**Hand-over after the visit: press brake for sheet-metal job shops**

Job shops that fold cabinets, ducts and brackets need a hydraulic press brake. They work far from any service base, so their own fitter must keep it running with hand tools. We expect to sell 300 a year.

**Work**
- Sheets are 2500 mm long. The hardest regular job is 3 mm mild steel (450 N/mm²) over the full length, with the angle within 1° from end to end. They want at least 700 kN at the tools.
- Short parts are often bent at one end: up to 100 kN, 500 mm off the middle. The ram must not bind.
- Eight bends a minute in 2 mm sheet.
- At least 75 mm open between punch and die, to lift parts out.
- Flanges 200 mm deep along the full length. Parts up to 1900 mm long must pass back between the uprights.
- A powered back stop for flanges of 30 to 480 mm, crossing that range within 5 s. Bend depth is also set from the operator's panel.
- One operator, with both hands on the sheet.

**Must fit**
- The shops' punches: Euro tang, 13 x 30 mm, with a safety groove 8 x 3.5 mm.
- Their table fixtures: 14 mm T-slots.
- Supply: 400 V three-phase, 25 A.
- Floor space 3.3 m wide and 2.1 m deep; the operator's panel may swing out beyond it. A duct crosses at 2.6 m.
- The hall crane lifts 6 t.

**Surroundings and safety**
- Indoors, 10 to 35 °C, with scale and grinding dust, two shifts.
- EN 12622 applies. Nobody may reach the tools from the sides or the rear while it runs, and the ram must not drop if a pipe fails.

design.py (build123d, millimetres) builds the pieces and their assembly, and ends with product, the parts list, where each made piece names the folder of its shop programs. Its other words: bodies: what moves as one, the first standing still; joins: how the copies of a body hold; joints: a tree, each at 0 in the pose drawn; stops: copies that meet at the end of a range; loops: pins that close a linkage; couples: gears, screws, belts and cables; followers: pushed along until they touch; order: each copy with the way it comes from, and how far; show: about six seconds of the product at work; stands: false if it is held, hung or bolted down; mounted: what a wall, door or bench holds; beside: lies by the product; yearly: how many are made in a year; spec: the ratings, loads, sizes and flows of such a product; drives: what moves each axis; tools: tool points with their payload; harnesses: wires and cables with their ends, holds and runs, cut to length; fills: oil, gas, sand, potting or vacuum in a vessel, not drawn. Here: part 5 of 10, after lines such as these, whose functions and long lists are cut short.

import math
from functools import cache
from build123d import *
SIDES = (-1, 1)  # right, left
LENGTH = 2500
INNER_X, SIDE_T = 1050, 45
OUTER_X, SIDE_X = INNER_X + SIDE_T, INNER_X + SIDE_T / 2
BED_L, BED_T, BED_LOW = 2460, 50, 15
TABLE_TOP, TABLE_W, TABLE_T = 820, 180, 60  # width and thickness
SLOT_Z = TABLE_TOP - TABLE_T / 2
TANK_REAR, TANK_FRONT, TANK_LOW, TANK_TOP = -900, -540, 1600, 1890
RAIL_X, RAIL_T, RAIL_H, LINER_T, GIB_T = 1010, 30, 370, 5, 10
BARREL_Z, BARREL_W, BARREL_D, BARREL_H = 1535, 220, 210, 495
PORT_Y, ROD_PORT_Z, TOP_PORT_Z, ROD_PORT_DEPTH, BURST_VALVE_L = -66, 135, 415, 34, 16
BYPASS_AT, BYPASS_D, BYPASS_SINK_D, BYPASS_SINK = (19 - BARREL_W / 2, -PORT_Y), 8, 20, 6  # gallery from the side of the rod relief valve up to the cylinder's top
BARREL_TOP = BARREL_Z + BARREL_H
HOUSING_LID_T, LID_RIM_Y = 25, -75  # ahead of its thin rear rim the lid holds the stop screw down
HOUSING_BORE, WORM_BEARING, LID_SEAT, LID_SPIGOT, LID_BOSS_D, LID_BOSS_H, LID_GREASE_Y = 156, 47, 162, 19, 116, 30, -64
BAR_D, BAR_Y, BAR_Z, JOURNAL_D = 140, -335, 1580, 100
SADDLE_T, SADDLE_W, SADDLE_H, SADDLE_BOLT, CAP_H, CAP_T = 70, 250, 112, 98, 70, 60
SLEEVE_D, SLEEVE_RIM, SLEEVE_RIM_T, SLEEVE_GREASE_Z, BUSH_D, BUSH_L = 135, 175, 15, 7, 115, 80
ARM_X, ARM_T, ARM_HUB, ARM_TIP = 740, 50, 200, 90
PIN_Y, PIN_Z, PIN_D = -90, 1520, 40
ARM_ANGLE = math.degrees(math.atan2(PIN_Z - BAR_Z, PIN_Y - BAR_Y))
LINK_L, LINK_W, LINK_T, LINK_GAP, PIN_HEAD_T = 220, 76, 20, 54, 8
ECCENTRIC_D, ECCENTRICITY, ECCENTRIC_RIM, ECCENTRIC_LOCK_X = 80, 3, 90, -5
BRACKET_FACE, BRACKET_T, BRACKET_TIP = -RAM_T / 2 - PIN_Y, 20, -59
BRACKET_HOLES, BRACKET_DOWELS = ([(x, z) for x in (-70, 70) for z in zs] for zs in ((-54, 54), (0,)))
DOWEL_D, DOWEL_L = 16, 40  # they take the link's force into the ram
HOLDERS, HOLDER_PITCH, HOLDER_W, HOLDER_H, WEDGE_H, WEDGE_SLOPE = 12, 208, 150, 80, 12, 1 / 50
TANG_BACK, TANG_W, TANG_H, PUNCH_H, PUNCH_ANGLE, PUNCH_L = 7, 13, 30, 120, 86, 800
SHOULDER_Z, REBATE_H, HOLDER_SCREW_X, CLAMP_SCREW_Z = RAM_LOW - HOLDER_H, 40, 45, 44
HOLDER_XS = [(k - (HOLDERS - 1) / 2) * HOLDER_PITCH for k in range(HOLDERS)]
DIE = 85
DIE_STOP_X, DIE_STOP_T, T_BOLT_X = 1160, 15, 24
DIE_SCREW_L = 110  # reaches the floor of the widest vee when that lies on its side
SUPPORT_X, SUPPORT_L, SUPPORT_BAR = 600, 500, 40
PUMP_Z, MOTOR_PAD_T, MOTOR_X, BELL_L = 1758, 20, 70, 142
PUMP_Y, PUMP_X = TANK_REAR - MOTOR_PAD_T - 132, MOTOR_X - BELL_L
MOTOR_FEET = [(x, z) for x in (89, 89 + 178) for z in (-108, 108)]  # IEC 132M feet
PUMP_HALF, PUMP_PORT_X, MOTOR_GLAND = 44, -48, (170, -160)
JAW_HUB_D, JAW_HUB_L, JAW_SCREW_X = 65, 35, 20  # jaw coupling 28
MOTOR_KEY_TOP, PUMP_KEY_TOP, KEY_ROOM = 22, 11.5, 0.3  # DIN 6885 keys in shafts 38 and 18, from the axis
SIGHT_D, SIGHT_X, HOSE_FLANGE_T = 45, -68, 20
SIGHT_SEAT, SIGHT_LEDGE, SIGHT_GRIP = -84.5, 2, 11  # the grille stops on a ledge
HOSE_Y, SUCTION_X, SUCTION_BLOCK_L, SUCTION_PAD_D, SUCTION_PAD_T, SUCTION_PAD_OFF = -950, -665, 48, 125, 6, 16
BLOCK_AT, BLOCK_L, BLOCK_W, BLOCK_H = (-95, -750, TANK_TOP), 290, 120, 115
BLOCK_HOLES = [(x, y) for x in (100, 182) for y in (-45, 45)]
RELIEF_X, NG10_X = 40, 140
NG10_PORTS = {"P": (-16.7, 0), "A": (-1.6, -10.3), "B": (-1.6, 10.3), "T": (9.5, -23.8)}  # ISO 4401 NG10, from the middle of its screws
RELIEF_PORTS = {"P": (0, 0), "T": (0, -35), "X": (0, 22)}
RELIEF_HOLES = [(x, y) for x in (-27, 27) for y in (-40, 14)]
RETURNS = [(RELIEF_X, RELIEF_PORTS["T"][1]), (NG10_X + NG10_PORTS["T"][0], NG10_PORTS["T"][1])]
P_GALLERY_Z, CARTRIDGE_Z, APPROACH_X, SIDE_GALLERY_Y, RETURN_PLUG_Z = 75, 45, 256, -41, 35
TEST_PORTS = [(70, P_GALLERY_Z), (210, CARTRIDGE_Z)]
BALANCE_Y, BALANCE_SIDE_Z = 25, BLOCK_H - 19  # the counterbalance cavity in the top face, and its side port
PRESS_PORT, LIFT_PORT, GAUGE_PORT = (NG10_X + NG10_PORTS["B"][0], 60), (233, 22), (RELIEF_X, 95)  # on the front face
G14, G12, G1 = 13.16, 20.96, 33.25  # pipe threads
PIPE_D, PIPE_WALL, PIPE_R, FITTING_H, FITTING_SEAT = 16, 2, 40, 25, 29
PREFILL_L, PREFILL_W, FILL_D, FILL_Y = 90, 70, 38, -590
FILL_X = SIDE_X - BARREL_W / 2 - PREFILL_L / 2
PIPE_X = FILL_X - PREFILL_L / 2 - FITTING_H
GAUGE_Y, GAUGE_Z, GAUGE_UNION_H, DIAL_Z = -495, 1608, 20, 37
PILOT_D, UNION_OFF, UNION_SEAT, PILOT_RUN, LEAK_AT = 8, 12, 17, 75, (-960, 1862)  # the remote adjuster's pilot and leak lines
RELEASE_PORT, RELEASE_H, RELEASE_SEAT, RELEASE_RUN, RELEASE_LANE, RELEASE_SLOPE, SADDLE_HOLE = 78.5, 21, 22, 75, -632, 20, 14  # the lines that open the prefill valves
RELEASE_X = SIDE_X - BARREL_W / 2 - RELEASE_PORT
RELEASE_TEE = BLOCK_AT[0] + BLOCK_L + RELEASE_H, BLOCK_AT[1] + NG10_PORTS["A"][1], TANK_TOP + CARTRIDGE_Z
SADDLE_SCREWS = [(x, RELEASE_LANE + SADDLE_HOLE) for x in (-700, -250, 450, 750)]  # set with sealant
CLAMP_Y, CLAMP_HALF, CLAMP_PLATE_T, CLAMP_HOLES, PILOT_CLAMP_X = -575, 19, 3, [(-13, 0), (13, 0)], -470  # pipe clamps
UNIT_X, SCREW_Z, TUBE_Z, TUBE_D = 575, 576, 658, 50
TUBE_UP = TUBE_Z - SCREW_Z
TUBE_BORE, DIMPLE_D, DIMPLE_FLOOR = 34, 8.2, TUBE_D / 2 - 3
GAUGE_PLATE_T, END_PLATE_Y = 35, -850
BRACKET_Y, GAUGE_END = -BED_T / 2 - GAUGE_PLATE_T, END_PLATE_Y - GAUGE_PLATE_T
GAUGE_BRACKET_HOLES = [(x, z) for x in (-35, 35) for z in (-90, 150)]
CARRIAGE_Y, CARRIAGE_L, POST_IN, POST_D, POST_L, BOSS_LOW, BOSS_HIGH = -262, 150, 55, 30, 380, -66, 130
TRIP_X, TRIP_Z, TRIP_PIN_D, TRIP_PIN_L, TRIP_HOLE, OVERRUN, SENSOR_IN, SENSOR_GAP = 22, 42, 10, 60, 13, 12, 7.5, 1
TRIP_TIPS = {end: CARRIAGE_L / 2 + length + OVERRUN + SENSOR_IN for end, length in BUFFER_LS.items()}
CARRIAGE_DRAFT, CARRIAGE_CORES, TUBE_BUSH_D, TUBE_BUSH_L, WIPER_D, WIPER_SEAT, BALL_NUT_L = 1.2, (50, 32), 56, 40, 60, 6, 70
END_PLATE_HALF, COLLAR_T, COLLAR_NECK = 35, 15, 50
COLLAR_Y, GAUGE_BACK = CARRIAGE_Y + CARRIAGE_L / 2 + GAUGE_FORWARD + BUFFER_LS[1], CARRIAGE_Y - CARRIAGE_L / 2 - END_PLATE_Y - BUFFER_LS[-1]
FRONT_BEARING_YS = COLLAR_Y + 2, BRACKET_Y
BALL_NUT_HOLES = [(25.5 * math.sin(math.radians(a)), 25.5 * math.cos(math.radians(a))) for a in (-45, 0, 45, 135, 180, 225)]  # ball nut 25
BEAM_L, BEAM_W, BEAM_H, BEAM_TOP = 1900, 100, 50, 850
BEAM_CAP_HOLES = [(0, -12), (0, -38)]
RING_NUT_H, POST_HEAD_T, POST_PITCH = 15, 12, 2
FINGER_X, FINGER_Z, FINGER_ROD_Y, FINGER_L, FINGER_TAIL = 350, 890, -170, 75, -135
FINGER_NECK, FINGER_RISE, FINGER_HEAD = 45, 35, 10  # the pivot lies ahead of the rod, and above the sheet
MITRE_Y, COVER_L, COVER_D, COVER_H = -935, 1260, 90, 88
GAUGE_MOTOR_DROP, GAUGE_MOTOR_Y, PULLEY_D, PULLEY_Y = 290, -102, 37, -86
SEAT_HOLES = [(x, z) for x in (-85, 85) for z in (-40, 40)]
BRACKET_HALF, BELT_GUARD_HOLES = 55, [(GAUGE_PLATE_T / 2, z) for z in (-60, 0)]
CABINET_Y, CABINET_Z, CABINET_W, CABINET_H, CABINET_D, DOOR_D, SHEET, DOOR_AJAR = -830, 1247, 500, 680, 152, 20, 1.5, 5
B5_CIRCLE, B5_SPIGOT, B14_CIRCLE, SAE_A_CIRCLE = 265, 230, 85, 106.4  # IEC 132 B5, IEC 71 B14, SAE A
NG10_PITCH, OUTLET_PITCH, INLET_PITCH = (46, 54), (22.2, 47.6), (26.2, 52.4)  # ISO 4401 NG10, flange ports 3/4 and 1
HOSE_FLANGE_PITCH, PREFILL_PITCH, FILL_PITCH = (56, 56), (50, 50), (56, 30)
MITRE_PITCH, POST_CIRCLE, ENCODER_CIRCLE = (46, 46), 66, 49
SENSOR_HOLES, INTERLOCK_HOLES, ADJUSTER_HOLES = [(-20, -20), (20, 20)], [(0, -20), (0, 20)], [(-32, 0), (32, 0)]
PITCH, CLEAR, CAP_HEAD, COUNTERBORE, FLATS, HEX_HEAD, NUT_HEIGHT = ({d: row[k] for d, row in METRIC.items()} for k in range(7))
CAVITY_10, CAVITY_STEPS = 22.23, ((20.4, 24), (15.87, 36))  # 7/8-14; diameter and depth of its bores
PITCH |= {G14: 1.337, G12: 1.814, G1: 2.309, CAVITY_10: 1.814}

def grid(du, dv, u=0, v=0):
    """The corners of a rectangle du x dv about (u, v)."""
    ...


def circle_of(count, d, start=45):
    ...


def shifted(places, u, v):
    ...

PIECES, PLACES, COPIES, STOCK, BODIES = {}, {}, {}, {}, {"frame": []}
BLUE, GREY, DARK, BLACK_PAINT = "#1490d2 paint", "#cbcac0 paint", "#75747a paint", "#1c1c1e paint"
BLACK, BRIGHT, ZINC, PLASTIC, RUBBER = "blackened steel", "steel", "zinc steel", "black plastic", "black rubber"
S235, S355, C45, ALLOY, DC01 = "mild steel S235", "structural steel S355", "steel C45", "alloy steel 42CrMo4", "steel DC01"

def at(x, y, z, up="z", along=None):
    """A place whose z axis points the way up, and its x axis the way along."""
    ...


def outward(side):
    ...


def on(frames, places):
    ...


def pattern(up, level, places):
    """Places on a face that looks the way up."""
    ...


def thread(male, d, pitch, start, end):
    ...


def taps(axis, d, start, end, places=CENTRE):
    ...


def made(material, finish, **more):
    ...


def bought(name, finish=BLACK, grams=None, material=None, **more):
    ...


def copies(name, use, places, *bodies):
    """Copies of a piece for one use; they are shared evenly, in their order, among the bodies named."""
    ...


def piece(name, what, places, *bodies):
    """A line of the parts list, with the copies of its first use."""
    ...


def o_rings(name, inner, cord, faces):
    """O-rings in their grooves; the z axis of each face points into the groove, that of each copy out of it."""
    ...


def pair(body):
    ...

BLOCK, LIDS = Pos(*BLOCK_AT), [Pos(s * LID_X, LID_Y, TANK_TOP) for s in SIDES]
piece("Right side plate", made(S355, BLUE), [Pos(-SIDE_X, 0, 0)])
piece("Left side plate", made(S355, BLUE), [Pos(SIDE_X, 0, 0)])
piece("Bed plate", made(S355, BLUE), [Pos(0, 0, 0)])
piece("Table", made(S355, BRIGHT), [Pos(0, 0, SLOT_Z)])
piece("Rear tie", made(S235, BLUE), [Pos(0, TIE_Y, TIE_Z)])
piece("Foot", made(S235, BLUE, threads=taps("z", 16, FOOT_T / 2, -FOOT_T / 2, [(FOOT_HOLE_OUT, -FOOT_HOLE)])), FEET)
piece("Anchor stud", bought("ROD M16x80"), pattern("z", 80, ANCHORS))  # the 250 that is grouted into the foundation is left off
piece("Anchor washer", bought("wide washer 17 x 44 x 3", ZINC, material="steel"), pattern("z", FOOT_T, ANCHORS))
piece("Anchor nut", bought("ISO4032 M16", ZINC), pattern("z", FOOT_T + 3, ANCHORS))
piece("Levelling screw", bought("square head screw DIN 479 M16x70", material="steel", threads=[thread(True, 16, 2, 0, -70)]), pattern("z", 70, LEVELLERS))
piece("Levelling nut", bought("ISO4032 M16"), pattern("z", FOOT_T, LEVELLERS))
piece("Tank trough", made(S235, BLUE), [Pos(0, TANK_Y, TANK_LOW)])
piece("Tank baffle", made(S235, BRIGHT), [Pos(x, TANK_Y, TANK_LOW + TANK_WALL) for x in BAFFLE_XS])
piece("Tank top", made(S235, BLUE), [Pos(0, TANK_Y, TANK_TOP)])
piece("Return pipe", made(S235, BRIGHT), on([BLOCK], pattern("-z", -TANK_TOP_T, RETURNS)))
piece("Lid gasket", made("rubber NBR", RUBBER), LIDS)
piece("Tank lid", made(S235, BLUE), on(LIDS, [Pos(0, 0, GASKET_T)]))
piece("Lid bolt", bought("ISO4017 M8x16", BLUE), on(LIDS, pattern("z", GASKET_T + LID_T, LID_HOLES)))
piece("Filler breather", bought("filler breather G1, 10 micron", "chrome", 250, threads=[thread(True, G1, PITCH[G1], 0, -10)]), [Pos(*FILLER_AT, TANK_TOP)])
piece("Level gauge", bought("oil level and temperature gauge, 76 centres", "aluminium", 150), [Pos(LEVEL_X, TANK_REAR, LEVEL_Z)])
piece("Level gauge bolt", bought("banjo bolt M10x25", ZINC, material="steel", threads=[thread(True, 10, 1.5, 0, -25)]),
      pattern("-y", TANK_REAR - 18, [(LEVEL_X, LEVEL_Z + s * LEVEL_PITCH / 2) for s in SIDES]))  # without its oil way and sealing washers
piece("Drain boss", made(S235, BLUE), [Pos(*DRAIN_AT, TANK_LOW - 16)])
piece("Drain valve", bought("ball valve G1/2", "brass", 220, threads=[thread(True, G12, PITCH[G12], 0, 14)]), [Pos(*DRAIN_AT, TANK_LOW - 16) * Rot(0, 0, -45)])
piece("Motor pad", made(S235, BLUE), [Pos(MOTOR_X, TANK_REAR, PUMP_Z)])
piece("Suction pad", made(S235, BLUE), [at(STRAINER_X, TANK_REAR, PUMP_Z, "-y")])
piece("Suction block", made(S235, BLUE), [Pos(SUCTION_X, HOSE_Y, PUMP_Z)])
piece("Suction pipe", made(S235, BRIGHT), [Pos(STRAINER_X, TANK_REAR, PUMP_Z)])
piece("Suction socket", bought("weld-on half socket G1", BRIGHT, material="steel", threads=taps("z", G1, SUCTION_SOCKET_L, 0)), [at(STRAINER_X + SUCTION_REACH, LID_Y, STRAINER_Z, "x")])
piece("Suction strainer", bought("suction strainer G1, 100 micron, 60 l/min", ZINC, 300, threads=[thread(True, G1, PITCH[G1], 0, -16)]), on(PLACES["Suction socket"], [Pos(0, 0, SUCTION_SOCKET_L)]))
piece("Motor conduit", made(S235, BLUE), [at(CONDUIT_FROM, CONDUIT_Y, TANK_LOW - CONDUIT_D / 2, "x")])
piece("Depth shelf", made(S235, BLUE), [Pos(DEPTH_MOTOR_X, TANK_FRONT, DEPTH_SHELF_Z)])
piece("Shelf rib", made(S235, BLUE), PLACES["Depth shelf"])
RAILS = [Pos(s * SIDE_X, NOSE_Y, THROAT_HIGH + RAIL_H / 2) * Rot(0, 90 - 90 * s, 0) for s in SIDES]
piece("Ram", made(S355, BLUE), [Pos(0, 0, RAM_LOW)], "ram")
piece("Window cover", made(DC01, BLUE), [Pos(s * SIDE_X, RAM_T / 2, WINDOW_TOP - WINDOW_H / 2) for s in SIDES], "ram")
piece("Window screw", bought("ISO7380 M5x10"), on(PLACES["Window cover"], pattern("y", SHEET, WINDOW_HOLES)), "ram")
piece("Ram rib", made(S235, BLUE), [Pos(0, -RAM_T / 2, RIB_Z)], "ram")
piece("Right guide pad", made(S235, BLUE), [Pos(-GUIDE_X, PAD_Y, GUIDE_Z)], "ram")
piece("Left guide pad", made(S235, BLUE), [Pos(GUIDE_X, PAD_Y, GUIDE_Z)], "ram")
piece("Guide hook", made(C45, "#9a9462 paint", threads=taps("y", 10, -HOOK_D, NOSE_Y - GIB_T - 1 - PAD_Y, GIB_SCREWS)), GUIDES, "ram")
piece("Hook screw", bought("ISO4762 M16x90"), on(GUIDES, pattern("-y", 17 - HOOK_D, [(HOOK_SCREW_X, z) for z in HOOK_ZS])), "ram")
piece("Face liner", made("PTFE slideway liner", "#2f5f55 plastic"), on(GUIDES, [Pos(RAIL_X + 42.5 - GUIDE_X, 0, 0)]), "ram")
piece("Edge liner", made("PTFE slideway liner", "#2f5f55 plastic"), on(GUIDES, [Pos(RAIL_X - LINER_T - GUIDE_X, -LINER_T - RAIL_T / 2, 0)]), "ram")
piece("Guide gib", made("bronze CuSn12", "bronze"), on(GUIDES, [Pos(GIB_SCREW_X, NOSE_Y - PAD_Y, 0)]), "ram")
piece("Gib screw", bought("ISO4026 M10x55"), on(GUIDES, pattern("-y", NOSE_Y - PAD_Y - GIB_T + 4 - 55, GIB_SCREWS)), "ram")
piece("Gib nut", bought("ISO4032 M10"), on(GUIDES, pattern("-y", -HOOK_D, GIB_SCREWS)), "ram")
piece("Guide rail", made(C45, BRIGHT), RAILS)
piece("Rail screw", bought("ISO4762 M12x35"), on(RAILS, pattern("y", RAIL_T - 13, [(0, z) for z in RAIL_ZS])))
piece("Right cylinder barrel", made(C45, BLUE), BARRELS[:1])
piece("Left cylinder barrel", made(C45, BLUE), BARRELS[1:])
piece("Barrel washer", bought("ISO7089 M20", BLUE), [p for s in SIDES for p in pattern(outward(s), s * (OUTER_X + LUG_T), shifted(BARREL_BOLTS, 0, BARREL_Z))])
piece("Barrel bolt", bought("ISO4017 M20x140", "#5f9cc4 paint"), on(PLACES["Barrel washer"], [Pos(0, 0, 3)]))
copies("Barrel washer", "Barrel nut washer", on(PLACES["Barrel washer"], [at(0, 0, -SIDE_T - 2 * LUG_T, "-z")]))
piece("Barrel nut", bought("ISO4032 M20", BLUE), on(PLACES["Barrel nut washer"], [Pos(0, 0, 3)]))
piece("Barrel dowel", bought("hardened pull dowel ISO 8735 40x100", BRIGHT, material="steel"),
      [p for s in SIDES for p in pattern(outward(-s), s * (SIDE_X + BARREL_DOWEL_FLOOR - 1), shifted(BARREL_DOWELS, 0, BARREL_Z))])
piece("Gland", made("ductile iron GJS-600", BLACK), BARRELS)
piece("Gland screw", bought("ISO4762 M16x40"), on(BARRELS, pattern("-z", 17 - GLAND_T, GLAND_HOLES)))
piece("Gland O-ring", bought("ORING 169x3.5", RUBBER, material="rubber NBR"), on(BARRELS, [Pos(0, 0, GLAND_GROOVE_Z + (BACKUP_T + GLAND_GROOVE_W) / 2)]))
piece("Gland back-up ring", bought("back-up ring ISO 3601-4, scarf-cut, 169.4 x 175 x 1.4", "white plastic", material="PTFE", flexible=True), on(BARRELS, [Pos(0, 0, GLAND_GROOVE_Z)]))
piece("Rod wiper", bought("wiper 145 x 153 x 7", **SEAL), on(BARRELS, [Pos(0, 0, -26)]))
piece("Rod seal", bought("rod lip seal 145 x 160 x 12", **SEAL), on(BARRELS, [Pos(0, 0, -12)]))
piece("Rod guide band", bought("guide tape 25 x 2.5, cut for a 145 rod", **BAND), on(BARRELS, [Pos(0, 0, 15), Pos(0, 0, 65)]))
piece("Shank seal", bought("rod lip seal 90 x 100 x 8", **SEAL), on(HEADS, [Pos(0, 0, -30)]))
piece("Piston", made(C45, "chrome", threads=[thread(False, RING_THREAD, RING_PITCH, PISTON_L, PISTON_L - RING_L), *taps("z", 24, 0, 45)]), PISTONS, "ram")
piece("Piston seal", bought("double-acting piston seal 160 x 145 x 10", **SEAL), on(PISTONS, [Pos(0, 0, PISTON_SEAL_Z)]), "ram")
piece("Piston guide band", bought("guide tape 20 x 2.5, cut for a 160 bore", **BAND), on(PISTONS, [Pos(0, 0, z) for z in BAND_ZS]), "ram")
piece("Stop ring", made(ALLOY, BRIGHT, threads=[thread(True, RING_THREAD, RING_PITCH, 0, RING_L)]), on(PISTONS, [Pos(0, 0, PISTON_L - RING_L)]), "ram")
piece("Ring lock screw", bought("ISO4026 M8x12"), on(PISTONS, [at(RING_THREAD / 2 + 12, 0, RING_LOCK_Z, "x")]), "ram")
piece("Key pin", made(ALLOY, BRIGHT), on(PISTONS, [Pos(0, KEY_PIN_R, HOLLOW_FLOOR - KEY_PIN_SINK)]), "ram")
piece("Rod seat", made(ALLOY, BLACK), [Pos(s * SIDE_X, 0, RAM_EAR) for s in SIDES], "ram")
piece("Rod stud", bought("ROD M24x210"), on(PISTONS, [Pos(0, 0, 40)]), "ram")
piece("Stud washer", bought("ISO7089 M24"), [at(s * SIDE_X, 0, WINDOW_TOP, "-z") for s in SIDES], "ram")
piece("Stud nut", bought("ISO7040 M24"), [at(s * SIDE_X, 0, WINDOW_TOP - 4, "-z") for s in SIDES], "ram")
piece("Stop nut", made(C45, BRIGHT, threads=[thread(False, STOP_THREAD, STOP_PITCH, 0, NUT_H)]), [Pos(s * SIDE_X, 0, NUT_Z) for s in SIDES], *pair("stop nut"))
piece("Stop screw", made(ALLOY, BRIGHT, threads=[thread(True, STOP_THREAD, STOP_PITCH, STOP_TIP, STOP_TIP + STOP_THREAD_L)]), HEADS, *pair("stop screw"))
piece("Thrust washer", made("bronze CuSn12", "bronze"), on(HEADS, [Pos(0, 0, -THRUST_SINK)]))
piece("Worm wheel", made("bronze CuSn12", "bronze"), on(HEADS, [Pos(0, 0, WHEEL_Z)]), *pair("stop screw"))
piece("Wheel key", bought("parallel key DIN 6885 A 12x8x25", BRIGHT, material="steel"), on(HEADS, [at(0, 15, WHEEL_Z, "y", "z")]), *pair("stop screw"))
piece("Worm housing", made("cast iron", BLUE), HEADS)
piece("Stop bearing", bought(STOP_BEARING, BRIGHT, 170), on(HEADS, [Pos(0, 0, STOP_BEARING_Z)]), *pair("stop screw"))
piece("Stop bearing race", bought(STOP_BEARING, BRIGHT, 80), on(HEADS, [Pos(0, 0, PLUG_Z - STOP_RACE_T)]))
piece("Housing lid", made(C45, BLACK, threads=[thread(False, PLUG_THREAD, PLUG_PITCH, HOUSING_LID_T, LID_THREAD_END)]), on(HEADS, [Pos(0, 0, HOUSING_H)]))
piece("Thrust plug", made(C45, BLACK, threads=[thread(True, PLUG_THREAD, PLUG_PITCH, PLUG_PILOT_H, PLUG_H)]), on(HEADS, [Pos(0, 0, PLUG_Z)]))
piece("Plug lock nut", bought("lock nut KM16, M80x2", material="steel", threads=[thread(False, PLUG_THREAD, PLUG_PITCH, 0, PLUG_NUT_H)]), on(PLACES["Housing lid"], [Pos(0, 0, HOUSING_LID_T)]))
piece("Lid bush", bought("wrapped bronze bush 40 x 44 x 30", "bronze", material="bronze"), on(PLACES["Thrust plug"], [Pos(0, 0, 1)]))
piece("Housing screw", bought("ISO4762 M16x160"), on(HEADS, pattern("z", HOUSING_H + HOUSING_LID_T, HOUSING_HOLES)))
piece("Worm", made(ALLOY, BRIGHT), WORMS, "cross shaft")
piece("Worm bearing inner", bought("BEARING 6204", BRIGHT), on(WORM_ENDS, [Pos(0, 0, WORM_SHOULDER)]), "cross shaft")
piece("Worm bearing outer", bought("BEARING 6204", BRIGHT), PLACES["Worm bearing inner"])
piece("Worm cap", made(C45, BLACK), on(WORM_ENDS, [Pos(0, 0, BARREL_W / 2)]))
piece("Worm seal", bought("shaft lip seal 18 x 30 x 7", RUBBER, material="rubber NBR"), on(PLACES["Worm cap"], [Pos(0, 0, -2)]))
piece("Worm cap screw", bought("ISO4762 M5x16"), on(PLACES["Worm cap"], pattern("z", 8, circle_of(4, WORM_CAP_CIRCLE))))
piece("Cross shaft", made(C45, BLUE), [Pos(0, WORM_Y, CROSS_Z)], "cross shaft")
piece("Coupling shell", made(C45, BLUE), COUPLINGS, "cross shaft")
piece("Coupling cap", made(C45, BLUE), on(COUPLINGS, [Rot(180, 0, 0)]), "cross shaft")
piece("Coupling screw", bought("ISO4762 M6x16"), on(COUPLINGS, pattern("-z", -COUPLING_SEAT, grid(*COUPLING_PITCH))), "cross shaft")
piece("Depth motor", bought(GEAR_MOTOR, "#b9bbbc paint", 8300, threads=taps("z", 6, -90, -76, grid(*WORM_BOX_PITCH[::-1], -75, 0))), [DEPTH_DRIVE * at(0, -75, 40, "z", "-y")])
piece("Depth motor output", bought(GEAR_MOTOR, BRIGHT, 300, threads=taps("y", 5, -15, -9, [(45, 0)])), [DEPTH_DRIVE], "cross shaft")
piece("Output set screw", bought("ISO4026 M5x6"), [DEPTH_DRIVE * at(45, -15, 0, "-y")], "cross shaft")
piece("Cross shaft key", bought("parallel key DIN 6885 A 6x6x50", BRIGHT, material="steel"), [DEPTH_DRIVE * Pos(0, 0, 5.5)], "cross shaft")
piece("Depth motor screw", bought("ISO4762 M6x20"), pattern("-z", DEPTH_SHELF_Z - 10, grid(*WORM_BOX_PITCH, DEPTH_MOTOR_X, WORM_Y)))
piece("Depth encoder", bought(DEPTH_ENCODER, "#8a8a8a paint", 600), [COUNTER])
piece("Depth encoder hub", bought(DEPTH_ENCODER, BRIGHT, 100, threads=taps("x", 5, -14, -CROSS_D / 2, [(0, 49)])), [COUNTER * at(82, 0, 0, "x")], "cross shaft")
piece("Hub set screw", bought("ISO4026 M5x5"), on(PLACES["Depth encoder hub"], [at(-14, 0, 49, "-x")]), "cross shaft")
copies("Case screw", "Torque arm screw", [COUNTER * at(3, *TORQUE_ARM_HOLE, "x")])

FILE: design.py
# Synchroniser
SADDLES = [Pos(s * (INNER_X - SADDLE_T / 2), BAR_Y, BAR_Z) for s in SIDES]
SLEEVES = [at(s * (INNER_X - SADDLE_T), BAR_Y, BAR_Z, outward(-s), "y" if s < 0 else "-y") for s in SIDES]
ARM_EYES, RAM_EYES = ([Pos(s * ARM_X, PIN_Y, z) for s in SIDES] for z in (PIN_Z, PIN_Z + LINK_L))
PINS = [at(s * ARM_X, PIN_Y, z, outward(-s)) for s in SIDES for z in (PIN_Z, PIN_Z + LINK_L)]
SPHERICAL = "spherical plain bearing GE40ES, 40 x 62 x 28"
piece("Torsion bar", made(S355, BLUE), [Pos(0, BAR_Y, BAR_Z)], "torsion bar")
piece("Swing arm", made(S355, BLUE), [Pos(s * ARM_X, BAR_Y, BAR_Z) * Rot(ARM_ANGLE, 0, 0) for s in SIDES], "torsion bar")
piece("Bar saddle", made(S235, BLUE), SADDLES)
piece("Bar cap", made(S235, BLUE), SADDLES)
piece("Bar sleeve", made(C45, BLUE), SLEEVES)
piece("Bar bush", bought("bronze bush ISO 4379 100 x 115 x 80 with grease groove", "bronze", material="bronze"), SLEEVES)
piece("Sleeve dowel", bought("ISO2338 8x20", BRIGHT), on(SADDLES, [Pos(0, 0, -SLEEVE_D / 2 - 12)]))
piece("Grease nipple", bought("grease nipple DIN 71412 M6", ZINC, material="steel", threads=[thread(True, 6, 1, 0, -5)]),
      on(SLEEVES, [at(0, SLEEVE_RIM / 2, SLEEVE_GREASE_Z, "y")]) + on(RAILS, [at(SIDE_T / 2, RAIL_T / 2, 0, "x")]) + on(PLACES["Housing lid"], [Pos(0, LID_GREASE_Y, HOUSING_LID_T)]))
piece("Saddle bolt", bought("ISO4017 M16x220", BLUE), on(SADDLES, pattern("z", CAP_H, [(0, s * SADDLE_BOLT) for s in SIDES])))
piece("Saddle nut", bought("ISO4032 M16", BLUE), on(SADDLES, pattern("-z", -SADDLE_H, [(0, s * SADDLE_BOLT) for s in SIDES])))
piece("Link", made(C45, BLUE), on(ARM_EYES, [Pos(s * (LINK_GAP + LINK_T) / 2, 0, 0) for s in SIDES]), *pair("link"))
piece("Link pin", made(ALLOY, BLACK), on(PINS, [Pos(0, 0, LINK_GAP / 2 + LINK_T)]), *pair("link"))
copies("Grease nipple", "Pin nipple", on(PLACES["Link pin"], [Pos(0, 0, PIN_HEAD_T)]), *pair("link"))
piece("Link spacer", made(C45, BRIGHT), on(PINS, [Pos(0, 0, 14), at(0, 0, -14, "-z")]), *pair("link"))
piece("Pin washer", made(C45, BLACK), on(PINS, [at(0, 0, -LINK_GAP / 2 - LINK_T, "-z")]), *pair("link"))
piece("Pin lock washer", bought("wedge lock washer M12", ZINC, material="steel"), on(PLACES["Pin washer"], [Pos(0, 0, 6)]), *pair("link"))
piece("Pin bolt", bought("ISO4017 M12x25"), on(PLACES["Pin lock washer"], [Pos(0, 0, 2.5)]), *pair("link"))
piece("Link bearing ball", bought(SPHERICAL, BRIGHT, 150), PINS, *pair("link"))
piece("Link bearing race", bought(SPHERICAL, BLACK, 160), PINS, "torsion bar", "ram", "torsion bar", "ram")
piece("Link bracket", made("cast steel", BLUE), RAM_EYES, "ram")
piece("Bracket screw", bought("ISO4762 M16x45"), on(RAM_EYES, pattern("-y", BRACKET_FACE - BRACKET_T, BRACKET_HOLES)), "ram")
piece("Bracket dowel", bought("ISO2338 16x40", BRIGHT), on(RAM_EYES, pattern("-y", BRACKET_FACE + DOWEL_L / 2, BRACKET_DOWELS)), "ram")
piece("Eccentric", made(C45, BLACK), on(RAM_EYES, [Pos(0, -ECCENTRICITY, 0)]), "ram")
piece("Eccentric screw", bought("ISO4026 M10x16"), on(RAM_EYES, [at(ECCENTRIC_LOCK_X, -ECCENTRICITY - ECCENTRIC_D / 2 - 16, 0, "-y")]), "ram")

# Tooling
HOLDER_PLACES = [Pos(x, 0, SHOULDER_Z) for x in HOLDER_XS]
DIE_STOPS = [Pos(s * DIE_STOP_X, e * TABLE_W / 2, SLOT_Z) * Rot(0, 0, 90 - 90 * e) for s in SIDES for e in SIDES]
SUPPORTS = [Pos(s * SUPPORT_X, TABLE_W / 2, SLOT_Z) for s in SIDES]
T_BOLTS = on(SUPPORTS + DIE_STOPS, pattern("y", 0, [(s * T_BOLT_X, 0) for s in SIDES]))
HOLDER_FACE = TANG_BACK + TANG_W - 1
piece("Punch holder", made(C45, BLACK), HOLDER_PLACES, "ram")
piece("Crowning wedge", made(C45, BRIGHT), on(HOLDER_PLACES, [Pos(0, 0, HOLDER_H)]), "ram")
piece("Punch clamp", made(C45, BLACK), HOLDER_PLACES, "ram")
piece("Holder screw", bought("ISO4762 M10x30"), on(HOLDER_PLACES, pattern("y", HOLDER_FACE, [(s * HOLDER_SCREW_X, HOLDER_H + REBATE_H / 2) for s in SIDES])), "ram")
piece("Wedge screw", bought("ISO4762 M6x20"), on(HOLDER_PLACES, [at(0, HOLDER_FACE, HOLDER_H - WEDGE_H / 2, "y")]), "ram")
piece("Clamp screw", bought("ISO4762 M10x35"), on(HOLDER_PLACES, pattern("y", HOLDER_FACE + 16, [(s * HOLDER_SCREW_X, CLAMP_SCREW_Z) for s in SIDES])), "ram")
piece("Punch", made(ALLOY, BRIGHT), [Pos(LENGTH / 2 - (k + 0.5) * PUNCH_L, 0, SHOULDER_Z) for k in (2, 1, 0)], "ram")
piece("Short punch", made(ALLOY, BRIGHT), [Pos(-1.5 * PUNCH_L, 0, SHOULDER_Z)], "ram")
piece("Die", made(ALLOY, BRIGHT), [Pos(0, 0, TABLE_TOP + DIE / 2)])
piece("Die stop", made(S235, BRIGHT), DIE_STOPS)
piece("Die screw", bought(f"star knob screw M12x{DIE_SCREW_L}", PLASTIC, 140, threads=[thread(True, 12, 1.75, 0, -DIE_SCREW_L)]),
      on(DIE_STOPS, [at(0, (DIE - TABLE_W) / 2 + DIE_SCREW_L, TABLE_TOP + DIE / 2 - SLOT_Z, "y")]))
piece("T nut", bought("T-nut DIN 508 14 M12", material="steel", threads=taps("z", 12, -7, -23)), T_BOLTS)
piece("T bolt", bought("ISO4017 M12x35"), on(T_BOLTS, [Pos(0, 0, DIE_STOP_T)]))
piece("Support plate", made(S235, BLACK), SUPPORTS)
piece("Support arm", made(S235, BLACK), on(SUPPORTS, [Pos(0, DIE_STOP_T, TABLE_TOP + DIE - SLOT_Z)]))
piece("Support stop", made(C45, BRIGHT), on(PLACES["Support arm"], [Pos(0, 440, 0)]))
piece("Support knob", bought("star knob screw M10x55", PLASTIC, 70, threads=[thread(True, 10, 1.5, 0, -55)]), on(PLACES["Support stop"], [at(0, 0, -SUPPORT_BAR, "-z")]))

# Pump set, valves and pipes
MOTOR, PUMP, SUCTION = Pos(MOTOR_X, PUMP_Y, PUMP_Z), Pos(PUMP_X, PUMP_Y, PUMP_Z), Pos(SUCTION_X, HOSE_Y, PUMP_Z)
INLET, OUTLET = PUMP * Pos(PUMP_PORT_X, PUMP_HALF, 0), PUMP * Pos(PUMP_PORT_X, 0, PUMP_HALF)
HOSE_L = PUMP_X + PUMP_PORT_X - SUCTION_X - 100
PREFILLS = [at(s * (SIDE_X - BARREL_W / 2), PORT_Y, BARREL_Z + TOP_PORT_Z, outward(-s), "z" if s > 0 else "-z") for s in SIDES]
FILLS = [Pos(s * FILL_X, PORT_Y - PREFILL_W / 2, BARREL_Z + TOP_PORT_Z) for s in SIDES]
PRESS_TEE, LIFT_TEE = (BLOCK * Pos(x, BLOCK_W / 2 + FITTING_H, z) for x, z in (PRESS_PORT, LIFT_PORT))
BLOCK_PLUGS = [*pattern("-y", -BLOCK_W / 2, TEST_PORTS), *pattern("z", BLOCK_H, [(LIFT_PORT[0], y) for y in (SIDE_GALLERY_Y, NG10_PORTS["A"][1])]),
               at(LIFT_PORT[0], BLOCK_W / 2, BALANCE_SIDE_Z, "y"), at(BLOCK_L, SIDE_GALLERY_Y, CARTRIDGE_Z, "x"), at(0, RELIEF_PORTS["T"][1], RETURN_PLUG_Z, "-x")]
ADJUSTER = Pos(-OUTER_X, GAUGE_Y, GAUGE_Z)
CLAMP_STACKS = [Pos(s * PIPE_X, CLAMP_Y, TANK_TOP) for s in SIDES]
PILOT_CLAMP = at(PILOT_CLAMP_X, BLOCK_AT[1] + BLOCK_W / 2 + UNION_SEAT + PILOT_RUN, TANK_TOP + GAUGE_PORT[1], "z", "y")
PUMP_MOTOR, GEAR_PUMP, JAW = "induction motor IEC 132M B35, 7.5 kW 400 V 1450 rpm", "internal gear pump 16 cm3, 250 bar, SAE A", "backlash-free jaw coupling 28"
REMOTE, VALVE = "remote pilot relief valve 250 bar with gauge port", "#5b8fbb paint"
STUD_END, PILOT_END, CARTRIDGE = [thread(True, G12, PITCH[G12], 0, -14)], [thread(True, G14, PITCH[G14], 0, -12)], [thread(True, CAVITY_10, PITCH[CAVITY_10], 0, -12)]
piece("Pump motor", bought(PUMP_MOTOR, "#2b82c4 paint", 68000), [MOTOR])
piece("Pump motor shaft", bought(PUMP_MOTOR, BRIGHT, 3300), [MOTOR], "pump rotor")
piece("Motor bolt", bought("ISO4017 M10x30", BLUE), on([MOTOR], pattern("-y", 115, MOTOR_FEET)))
piece("Motor washer", bought("wedge lock washer M10, wide", BLUE, material="steel"), on([MOTOR], pattern("-y", 117, MOTOR_FEET)))
piece("Motor key", bought("parallel key DIN 6885 A 10x8x30", BRIGHT, material="steel"), [MOTOR * Pos(-62, 0, 14)], "pump rotor")
piece("Motor hub", bought(JAW + ", hub bored 38 F8", material="steel", threads=taps("z", 8, JAW_HUB_D / 2, MOTOR_KEY_TOP, [(JAW_SCREW_X, 0)])), [MOTOR * Pos(-80, 0, 0)], "pump rotor")
piece("Coupling spider", bought(JAW + ", spider", "#d03020 plastic", material="rubber PU"), [MOTOR * Pos(-90, 0, 0)], "pump rotor")
piece("Pump hub", bought(JAW + ", hub bored 18 F8", material="steel", threads=taps("z", 8, JAW_HUB_D / 2, PUMP_KEY_TOP, [(JAW_SCREW_X, 0)])), [MOTOR * at(-100, 0, 0, "z", "-x")], "pump rotor")
piece("Coupling set screw", bought("ISO4026 M8x10"), [PLACES[hub][0] * Pos(JAW_SCREW_X, 0, top + 10) for hub, top in (("Motor hub", MOTOR_KEY_TOP), ("Pump hub", PUMP_KEY_TOP))], "pump rotor")
piece("Pump key", bought("parallel key DIN 6885 A 6x6x26", BRIGHT, material="steel"), [MOTOR * Pos(-116, 0, 5.5)], "pump rotor")
piece("Bell housing", made("aluminium A356", "aluminium"), [MOTOR])
piece("Sight grille", bought("push-in vent grille 45", PLASTIC, material="PA6"), [MOTOR * at(SIGHT_X, SIGHT_SEAT, 0, "-y")])
piece("Bell bolt", bought("ISO4017 M12x30"), on([MOTOR], pattern("x", 14, circle_of(4, B5_CIRCLE))))
piece("Pump", bought(GEAR_PUMP, "#7c7f80 paint", 5600, threads=taps("z", 10, PUMP_HALF, PUMP_HALF - 14, grid(*OUTLET_PITCH, PUMP_PORT_X))
                     + taps("y", 10, PUMP_HALF, PUMP_HALF - 14, grid(*INLET_PITCH, PUMP_PORT_X))), [PUMP])
piece("Pump shaft", bought(GEAR_PUMP, BRIGHT, 290), [PUMP * at(6, 0, 0, "z", "-x")], "pump rotor")
piece("Pump screw", bought("ISO4762 M10x30"), on([PUMP], pattern("-x", -12, circle_of(2, SAE_A_CIRCLE, 90))))
piece("Inlet elbow", bought("SAE flange elbow 1 in with 32 hose tail", VALVE, material="steel"), [INLET])
piece("Inlet screw", bought("ISO4762 M10x80"), on([INLET], pattern("y", 67, grid(*INLET_PITCH))))
piece("Suction hose", bought("suction hose DN32", "#3c3c40 rubber", material="rubber NBR"), [SUCTION * at(60, 0, 0, "x")])
piece("Hose clip", bought("hose clip 40 to 47", "stainless steel", 40), [SUCTION * Pos(x, 0, 0) for x in (80, HOSE_L + 30)])
piece("Hose flange", made(S235, BLUE), [SUCTION])
piece("Hose tail", made(S235, BLUE), [SUCTION])
piece("Hose flange screw", bought("ISO4762 M8x25"), on([SUCTION], pattern("x", 11, grid(*HOSE_FLANGE_PITCH))))
o_rings("Flange O-ring", 38, 3, on(FILLS, [at(0, 0, 0, "-y")]) + [SUCTION * at(0, 0, 0, "x")])
piece("Outlet flange", bought("SAE flange 3/4 in with cutting-ring union 16S", "#d9cfa5 paint", material="steel"), [OUTLET])
piece("Outlet screw", bought("ISO4762 M10x30", ZINC), on([OUTLET], pattern("z", 20, grid(*OUTLET_PITCH))))
piece("Pump pipe", made(S235, BLUE), [OUTLET * Pos(0, 0, 45)])
piece("Valve block", made(C45, VALVE), [BLOCK])
piece("Block screw", bought("ISO4762 M10x120"), on([BLOCK], pattern("z", BLOCK_H - 11, BLOCK_HOLES)))
piece("Relief valve", bought("pilot-operated relief valve 210 bar with 24 V 30 W unloading solenoid", VALVE, 4200), [BLOCK * Pos(RELIEF_X, 0, BLOCK_H)])
piece("Relief screw", bought("ISO4762 M10x65", ZINC), on(PLACES["Relief valve"], pattern("z", 50, RELIEF_HOLES)))
piece("Directional valve", bought("4/3 solenoid valve NG10, 2 x 24 V 36 W", "#9aa4ad paint", 5900), [BLOCK * Pos(NG10_X, 0, BLOCK_H)])
piece("Valve screw", bought("ISO4762 M6x40"), on(PLACES["Directional valve"], pattern("z", 30, grid(*NG10_PITCH))))
piece("Counterbalance valve", bought("counterbalance cartridge 10 with check, direct-acting, two ports, 35 bar", BLACK, 200, threads=CARTRIDGE), [BLOCK * Pos(LIFT_PORT[0], BALANCE_Y, BLOCK_H)])
piece("Approach valve", bought("2/2 poppet cartridge 10 with throttle, 24 V 20 W", BLACK, 400, threads=CARTRIDGE), [BLOCK * at(APPROACH_X, -BLOCK_W / 2, CARTRIDGE_Z, "-y")])
piece("Port plug", bought("plug DIN 908 G1/4", BLUE, material="steel", threads=[thread(True, G14, PITCH[G14], 0, -10)]),
      on([BLOCK], BLOCK_PLUGS) + pattern("z", BARREL_Z + TOP_PORT_Z + PREFILL_W / 2, [(s * RELEASE_X, PORT_Y) for s in SIDES]))
piece("Burst valve", bought("screw-in pipe burst valve G1/2, shuts at 25 l/min", BLACK, 30, threads=[thread(True, G12, PITCH[G12], 0, BURST_VALVE_L)]),
      [at(s * (SIDE_X - BARREL_W / 2 + ROD_PORT_DEPTH), PORT_Y, BARREL_Z + ROD_PORT_Z, outward(-s)) for s in SIDES])
# It opens at twice what the whole ram's weight raises in one cylinder, and keeps the rod side within 290 bar
piece("Rod relief valve", bought("direct-acting poppet relief cartridge 10, for 350 bar at both ports, sealed at 80 bar", BLACK, 200, threads=CARTRIDGE),
      [at(s * (SIDE_X - BARREL_W / 2), BYPASS_AT[1], BARREL_Z + ROD_PORT_Z, outward(-s)) for s in SIDES])
copies("Port plug", "Bypass plug", [place for s in SIDES for place in (at(s * (SIDE_X - BARREL_W / 2), BYPASS_AT[1], BARREL_Z + TOP_PORT_Z, outward(-s)),
                                                                       Pos(s * (SIDE_X + BYPASS_AT[0]), BYPASS_AT[1], BARREL_TOP - BYPASS_SINK))])
piece("Pipe elbow", bought("adjustable stud elbow 16S G1/2 with cutting ring", ZINC, material="steel", threads=STUD_END),
      [BLOCK * at(0, 0, P_GALLERY_Z, "-x", "-y")]
      + [at(s * (SIDE_X - BARREL_W / 2 - x), PORT_Y, BARREL_Z + z, outward(-s), "-y") for s in SIDES for x, z in ((0, ROD_PORT_Z), (PREFILL_L, TOP_PORT_Z))])
piece("Pipe tee", bought("adjustable stud tee 16S G1/2 with cutting rings", ZINC, material="steel", threads=STUD_END), on([BLOCK], pattern("y", BLOCK_W / 2, [PRESS_PORT, LIFT_PORT])))
piece("Right press pipe", made(S235, BLUE), [PRESS_TEE])
piece("Left press pipe", made(S235, BLUE), [PRESS_TEE])
piece("Right lift pipe", made(S235, BLUE), [LIFT_TEE])
piece("Left lift pipe", made(S235, BLUE), [LIFT_TEE])
piece("Prefill valve", bought("pilot-operated prefill valve DN32, 250 bar", VALVE, 2800,
                              threads=taps("z", G12, PREFILL_L, PREFILL_L - 15) + taps("y", 6, -PREFILL_W / 2, 12 - PREFILL_W / 2, grid(*FILL_PITCH[::-1], 0, PREFILL_L / 2))
                              + [tap for s in SIDES for tap in taps("x", G14, s * PREFILL_W / 2, s * (PREFILL_W / 2 - 13), [(0, RELEASE_PORT)])]), PREFILLS)
piece("Prefill screw", bought("ISO4762 M8x90"), on(PREFILLS, pattern("z", PREFILL_L - 9, grid(*PREFILL_PITCH))))
piece("Fill flange", made(S235, BLUE), FILLS)
piece("Fill pipe", made(S235, BLUE), on(FILLS, [Pos(0, -6, 0)]))
piece("Fill screw", bought("ISO4762 M6x20"), on(FILLS, pattern("-y", -12, grid(*FILL_PITCH))))
piece("Pipe grommet", bought("tank grommet for 38 pipe", RUBBER, material="rubber NBR"), [Pos(s * FILL_X, FILL_Y, TANK_TOP) for s in SIDES])
piece("Pilot union", bought("stud union 8S G1/4 with cutting ring", ZINC, material="steel", threads=PILOT_END),
      on([BLOCK], pattern("y", BLOCK_W / 2, [GAUGE_PORT])) + pattern("y", TANK_FRONT, [LEAK_AT]))
piece("Pilot pipe", made(S235, BLUE), [BLOCK * Pos(GAUGE_PORT[0], BLOCK_W / 2 + UNION_SEAT, GAUGE_PORT[1])])
piece("Leak pipe", made(S235, BLUE), [Pos(LEAK_AT[0], TANK_FRONT + UNION_SEAT, LEAK_AT[1])])

piece("Release tee", bought("adjustable stud run tee 8S G1/4 with cutting rings", ZINC, material="steel", threads=PILOT_END), [Pos(*RELEASE_TEE) * at(-RELEASE_H, 0, 0, "x")])
piece("Release elbow", bought("adjustable stud elbow 8S G1/4 with cutting ring", ZINC, material="steel", threads=PILOT_END),
      [at(s * RELEASE_X, PORT_Y, BARREL_Z + TOP_PORT_Z - PREFILL_W / 2, "-z", "-y") for s in SIDES])
piece("Right release pipe", made(S235, BLUE), [Pos(*RELEASE_TEE)])
piece("Left release pipe", made(S235, BLUE), [Pos(*RELEASE_TEE)])
piece("Pipe saddle", bought("one-sided pipe saddle DIN 1596 for 8 pipe", ZINC, material="steel"), pattern("z", TANK_TOP, shifted(SADDLE_SCREWS, 0, -SADDLE_HOLE)))
piece("Pipe saddle screw", bought("ISO4762 M6x10", ZINC), pattern("z", TANK_TOP + SHEET, SADDLE_SCREWS))
piece("Clamp plate", bought("weld plate for a pipe clamp, 2 x M6", BLUE, material="steel", threads=taps("z", 6, CLAMP_PLATE_T + 6.5, 0, CLAMP_HOLES)), CLAMP_STACKS)
piece("Pipe clamp", bought("stacking clamp half for 16 pipe", PLASTIC, material="PP"), on(CLAMP_STACKS, [at(0, 0, port[1], up) for port in (LIFT_PORT, PRESS_PORT) for up in ("-z", "z")]))
piece("Pipe clamp screw", bought("ISO4762 M6x70", ZINC), on(CLAMP_STACKS, pattern("z", PRESS_PORT[1] + CLAMP_HALF - 7, CLAMP_HOLES)))
piece("Clamp post", made(S235, BLUE), [PILOT_CLAMP * Pos(0, 0, -CLAMP_HALF)])
piece("Pilot clamp", bought("stacking clamp half for 8 pipe", PLASTIC, material="PP"), [PILOT_CLAMP * at(0, 0, 0, up) for up in ("-z", "z")])
piece("Pilot clamp screw", bought("ISO4762 M6x40", ZINC), on([PILOT_CLAMP], pattern("z", CLAMP_HALF - 7, CLAMP_HOLES)))
o_rings("Port O-ring", 12, 2, on(PLACES["Relief valve"], pattern("z", 0, [RELIEF_PORTS["P"], RELIEF_PORTS["T"]])) + on(PLACES["Directional valve"], pattern("z", 0, NG10_PORTS.values())))
o_rings("Pilot O-ring", 7, 2, on(PLACES["Relief valve"], pattern("z", 0, [RELIEF_PORTS["X"]])))
o_rings("Outlet O-ring", 25, 3.5, on([BLOCK], pattern("z", 0, RETURNS)) + [OUTLET])
o_rings("Inlet O-ring", 30, 3.5, PREFILLS + [INLET * at(0, 0, 0, "y")])
piece("Pressure adjuster", bought(REMOTE, ZINC, 1100, threads=taps("z", G14, 14, -3, [(-26, 0)])), [ADJUSTER])
piece("Adjuster knob", bought(REMOTE, "#c0283c plastic", 30), [ADJUSTER * at(-26, 62, -2, "y")], "adjuster knob")
piece("Adjuster screw", bought("ISO4762 M6x55"), on([ADJUSTER], pattern("-x", -44, ADJUSTER_HOLES)))
piece("Gauge union", bought("gauge connector G1/4 with swivel nut", ZINC, material="steel", threads=[thread(True, G14, PITCH[G14], 0, -11), *taps("z", G14, GAUGE_UNION_H, GAUGE_UNION_H - 11)]),
      [ADJUSTER * Pos(-26, 0, 14)])
piece("Pressure gauge", bought("pressure gauge 63, 400 bar, G1/4", "stainless steel", 210, threads=[thread(True, G14, PITCH[G14], 0, -11)]), on(PLACES["Gauge union"], [Pos(0, 0, GAUGE_UNION_H)]))

# Back gauge
FRONTS, CARRIAGES, ENDS = ([Pos(s * UNIT_X, y, SCREW_Z) for s in SIDES] for y in (BRACKET_Y, CARRIAGE_Y, GAUGE_END))
POSTS = [Pos(s * (UNIT_X - POST_IN), CARRIAGE_Y, 0) for s in SIDES]
FINGER_SADDLES = [Pos(s * FINGER_X, CARRIAGE_Y, BEAM_TOP) for s in SIDES]
FINGER_RODS = [Pos(s * FINGER_X, FINGER_ROD_Y, FINGER_Z) for s in SIDES]
FINGERS = on(FINGER_RODS, [Pos(0, FINGER_NECK, FINGER_RISE)])
MITRES = [Pos(s * UNIT_X, MITRE_Y, SCREW_Z) for s in SIDES]
COLLAR = Pos(-UNIT_X, COLLAR_Y, SCREW_Z)
END_SWITCHES = [COLLAR * at(0, SENSOR_IN, TRIP_Z, "-x"), ENDS[0] * at(0, GAUGE_PLATE_T - SENSOR_IN, TRIP_Z, "x")]
BALL_SCREWS = "Short ball screw-1", "Ball screw-1"
MOTOR_SEAT = Pos(-UNIT_X, -BED_T / 2, SCREW_Z - GAUGE_MOTOR_DROP)
GAUGE_DRIVE = at(-UNIT_X, GAUGE_MOTOR_Y, SCREW_Z - GAUGE_MOTOR_DROP, "z", "-y")
BALL_SCREW, MITRE = "ball screw 25 x 10 with flange nut, ends machined", "bevel gearbox 1:1, size 60, hollow shafts 12 and 14"
GAUGE_MOTOR, ENCODER = "induction motor IEC 71 B14, 0.37 kW 400 V 900 rpm", "incremental encoder 24 V, 1000 lines, hollow shaft 14"
piece("Gauge bracket", made(S235, BLACK_PAINT), FRONTS)
piece("Gauge bracket screw", bought("ISO4762 M12x40"), on(FRONTS, pattern("-y", 13, GAUGE_BRACKET_HOLES)))
piece("Guide tube", made(C45, BLACK), [end * at(0, 0, TUBE_UP, "y", outward(-s)) for s, end in zip(SIDES, ENDS)])
piece("Tube set screw", bought("ISO4026 M8x30"), on(FRONTS, [at(DIMPLE_FLOOR + 30, GAUGE_PLATE_T / 2, TUBE_UP, "x")]))
piece("End plate", made(S235, BLACK_PAINT), ENDS)
piece("End plate bolt", bought("ISO4017 M8x25"), on(ENDS, [Pos(0, GAUGE_PLATE_T / 2, TUBE_UP + DIMPLE_FLOOR + 25)]))
piece("End plate screw", bought("ISO4026 M8x16", ZINC), on(ENDS, [at(-DIMPLE_FLOOR - 16, GAUGE_PLATE_T / 2, TUBE_UP, "-x")]))
piece("Ball screw", bought(BALL_SCREW, BLACK, 2900, threads=[{"male": True, "d": 17, "pitch": 1, "from": [0, -8, 0], "to": [0, 1, 0]}]), ENDS[1:], "left ball screw")
piece("Short ball screw", {**PIECES["Ball screw"], "grams": 2750}, ENDS[:1], "right ball screw")
piece("Ball nut", bought(BALL_SCREW, BRIGHT, 600), on(CARRIAGES, [Pos(0, CARRIAGE_L / 2, 0)]), *pair("carriage"))
piece("Ball nut screw", bought("ISO4762 M6x25"), on(PLACES["Ball nut"], pattern("y", 12, BALL_NUT_HOLES)), *pair("carriage"))
piece("Right carriage", made("cast iron", BLACK_PAINT), CARRIAGES[:1], "right carriage")
piece("Left carriage", made("cast iron", BLACK_PAINT), CARRIAGES[1:], "left carriage")
piece("Carriage bush", bought("self-lubricating bronze bush 50 x 56 x 40", "bronze", material="bronze"),
      on(CARRIAGES, [at(0, s * (CARRIAGE_L / 2 - WIPER_SEAT - TUBE_BUSH_L), TUBE_UP, way) for s, way in ((1, "y"), (-1, "-y"))]), *pair("carriage"))
piece("Carriage wiper", bought("wiper in a steel case 50 x 60 x 5", RUBBER, material="rubber NBR"), on(PLACES["Carriage bush"], [Pos(0, 0, TUBE_BUSH_L)]), *pair("carriage"))
copies("Grease nipple", "Carriage nipple", [carriage * at(s * 35, -20, z, outward(s)) for s, carriage in zip(SIDES, CARRIAGES) for z in (TUBE_UP, 0)], *pair("carriage"))
piece("Front bearing inner", bought("BEARING 6003", BRIGHT), [at(s * UNIT_X, y + 10, SCREW_Z, "-y") for s, y in zip(SIDES, FRONT_BEARING_YS)], *pair("ball screw"))
piece("Front bearing outer", bought("BEARING 6003", BRIGHT), PLACES["Front bearing inner"])
piece("Fixed bearing inner", bought("double-row angular contact bearing 3203, 17 x 40 x 17.5", BRIGHT, 30), on(ENDS, [at(0, 17.5, 0, "-y")]), *pair("ball screw"))
piece("Fixed bearing outer", bought("double-row angular contact bearing 3203, 17 x 40 x 17.5", BRIGHT, 65), PLACES["Fixed bearing inner"])
piece("Screw lock nut", bought("bearing lock nut M17x1", material="steel", threads=[thread(False, 17, 1, 0, 5)]), on(ENDS, [at(0, 0, 0, "-y")]), *pair("ball screw"))
piece("Screw key", bought("parallel key DIN 6885 A 4x4x16", BRIGHT, material="steel"), on(ENDS, [at(0, -21, 3.5, "z", "y")]), *pair("ball screw"))
piece("Mitre box", bought(MITRE, "aluminium", 700, threads=taps("z", 5, COVER_H / 2 - SHEET, 28, [(0, MITRE_Y - GAUGE_END)])
                          + taps("x", 4, -30, -20, [(MITRE_Y - GAUGE_END + y, 0) for y in (-ENCODER_CIRCLE / 2, ENCODER_CIRCLE / 2)])), ENDS)
piece("Mitre input", bought(MITRE, BRIGHT, 80), on(ENDS, [at(0, -23.5, 0, "z", "y")]), *pair("ball screw"))
piece("Mitre output", bought(MITRE, BRIGHT, 180, threads=taps("y", 5, -12, -7, [(36, 0)])), MITRES, "gauge shaft")
copies("Hub set screw", "Mitre set screw", on(PLACES["Mitre output"], [at(36, -12, 0, "-y")]), "gauge shaft")
piece("Mitre screw", bought("ISO4762 M5x90"), on(ENDS, pattern("-y", -80, grid(*MITRE_PITCH))))
piece("Gauge shaft", made(C45, BRIGHT), [Pos(0, MITRE_Y, SCREW_Z)], "gauge shaft")
piece("Gauge shaft key", bought("parallel key DIN 6885 A 5x5x40", BRIGHT, material="steel"), on(MITRES, [Pos(0, 0, 4)]), "gauge shaft")
piece("Gauge encoder", bought(ENCODER, PLASTIC, 200), [MITRES[0] * at(-30, 0, 0, "-x")])
piece("Gauge encoder hub", bought(ENCODER, BRIGHT, 30, threads=taps("x", 5, -12, -7, [(0, 21)])), [MITRES[0] * at(-34, 0, 0, "-x")], "gauge shaft")
copies("Hub set screw", "Encoder set screw", on(PLACES["Gauge encoder hub"], [at(-12, 0, 21, "-x")]), "gauge shaft")
piece("Encoder screw", bought("ISO4762 M4x14"), on(PLACES["Gauge encoder"], pattern("z", 6, circle_of(2, ENCODER_CIRCLE, 0))))

piece("Gauge cover", made(DC01, GREY), [Pos(0, GAUGE_END, SCREW_Z)])
piece("Cover screw", bought("ISO7380 M5x10", ZINC), on(MITRES, [Pos(0, 0, COVER_H / 2)]))
piece("Gauge collar", made(S235, BLACK_PAINT), [COLLAR])
copies("End plate screw", "Collar screw", [COLLAR * Pos(0, COLLAR_T / 2, TUBE_UP + DIMPLE_FLOOR + 16)])
piece("Proximity switch", bought("inductive proximity switch M8, 24 V", "stainless steel", 15, threads=[thread(True, 8, 1, 0, 40)]),
      on(END_SWITCHES, [Pos(0, 0, TRIP_X + TRIP_PIN_D / 2 + SENSOR_GAP)]))
piece("Sensor nut", bought("ISO4035 M8x1", ZINC), on(END_SWITCHES, [Pos(0, 0, END_PLATE_HALF)]))
piece("Trip pin", bought("ISO2338 10x60", BRIGHT), on(CARRIAGES[:1], [at(-end * TRIP_X, end * (TRIP_TIPS[end] - TRIP_PIN_L), TRIP_Z, way) for end, way in ((1, "y"), (-1, "-y"))]), "right carriage")
piece("Front buffer", bought("rubber buffer 20 x 25 with stud M6", RUBBER, 16, threads=[thread(True, 6, 1, 0, -12)]), [CARRIAGES[0] * at(TRIP_X, CARRIAGE_L / 2, TRIP_Z, "y")], "right carriage")
piece("Rear buffer", bought("rubber buffer 20 x 10 with stud M6", RUBBER, 10, threads=[thread(True, 6, 1, 0, -12)]), [CARRIAGES[0] * at(-TRIP_X, -CARRIAGE_L / 2, TRIP_Z, "-y")], "right carriage")
piece("Motor seat", made(S235, BLACK_PAINT), [MOTOR_SEAT])
piece("Seat lock washer", bought("wedge lock washer M8, wide", ZINC, material="steel"), on([MOTOR_SEAT], pattern("-y", -4, SEAT_HOLES)))
piece("Seat screw", bought("ISO4762 M8x20"), on(PLACES["Seat lock washer"], [Pos(0, 0, 2)]))
piece("Gauge motor", bought(GAUGE_MOTOR, "#b9bbbc paint", 6800, threads=taps("x", 6, 0, 12, circle_of(4, B14_CIRCLE))), [GAUGE_DRIVE])
piece("Gauge motor shaft", bought(GAUGE_MOTOR, BRIGHT, 250), [GAUGE_DRIVE], "gauge rotor")
piece("Gauge motor screw", bought("ISO4762 M6x14"), on([GAUGE_DRIVE], pattern("-x", -4, circle_of(4, B14_CIRCLE))))
piece("Motor pulley", bought("timing pulley 24 teeth 5M 15, bored 14", "aluminium", 55, threads=taps("z", 5, -18, -7)), [GAUGE_DRIVE * Pos(GAUGE_MOTOR_Y - PULLEY_Y, 0, 0)], "gauge rotor")
piece("Screw pulley", bought("timing pulley 24 teeth 5M 15, bored 17", "aluminium", 50, threads=taps("z", 5, -18, -8.5)), [at(-UNIT_X, PULLEY_Y, SCREW_Z, "z", "-y")], "right ball screw")
piece("Pulley key", bought("parallel key DIN 6885 A 5x5x16", BRIGHT, material="steel"), [GAUGE_DRIVE * Pos(-19, 0, 4), PLACES["Screw pulley"][0] * Pos(0, 0, 5.5)], "gauge rotor", "right ball screw")
piece("Pulley set screw", bought("ISO4026 M5x8"), [PLACES[pulley][0] * at(0, 0, -shaft / 2 - 8, "-z") for pulley, shaft in (("Motor pulley", 14), ("Screw pulley", 17))], "gauge rotor", "right ball screw")
piece("Timing belt", bought("timing belt 700 5M 15", RUBBER, material="rubber CR"), [Pos(-UNIT_X, PULLEY_Y, SCREW_Z - GAUGE_MOTOR_DROP / 2)])
piece("Belt guard", made(DC01, BLACK_PAINT), FRONTS[:1])
copies("Cover screw", "Belt guard screw", on(FRONTS[:1], [p for s in SIDES for p in pattern(outward(s), s * (BRACKET_HALF + SHEET), BELT_GUARD_HOLES)]))
piece("Gauge beam", made("aluminium 6063-T6", "aluminium"), [Pos(0, CARRIAGE_Y, BEAM_TOP)], "gauge beam")
piece("Beam cap", made("aluminium 5052-H32", "aluminium"), on(PLACES["Gauge beam"], [Pos(s * (BEAM_L / 2 + 1.5), 0, 0) for s in SIDES]), "gauge beam")
piece("Beam cap screw", bought("ISO7380 M6x16", ZINC), on(PLACES["Gauge beam"], [p for s in SIDES for p in pattern(outward(s), s * (BEAM_L / 2 + 3), BEAM_CAP_HOLES)]), "gauge beam")
piece("Gauge post", made(S355, BRIGHT, threads=[thread(True, POST_D, POST_PITCH, -POST_L, -POST_HEAD_T)]), on(POSTS, [Pos(0, 0, BEAM_TOP - BEAM_H)]), "gauge beam")
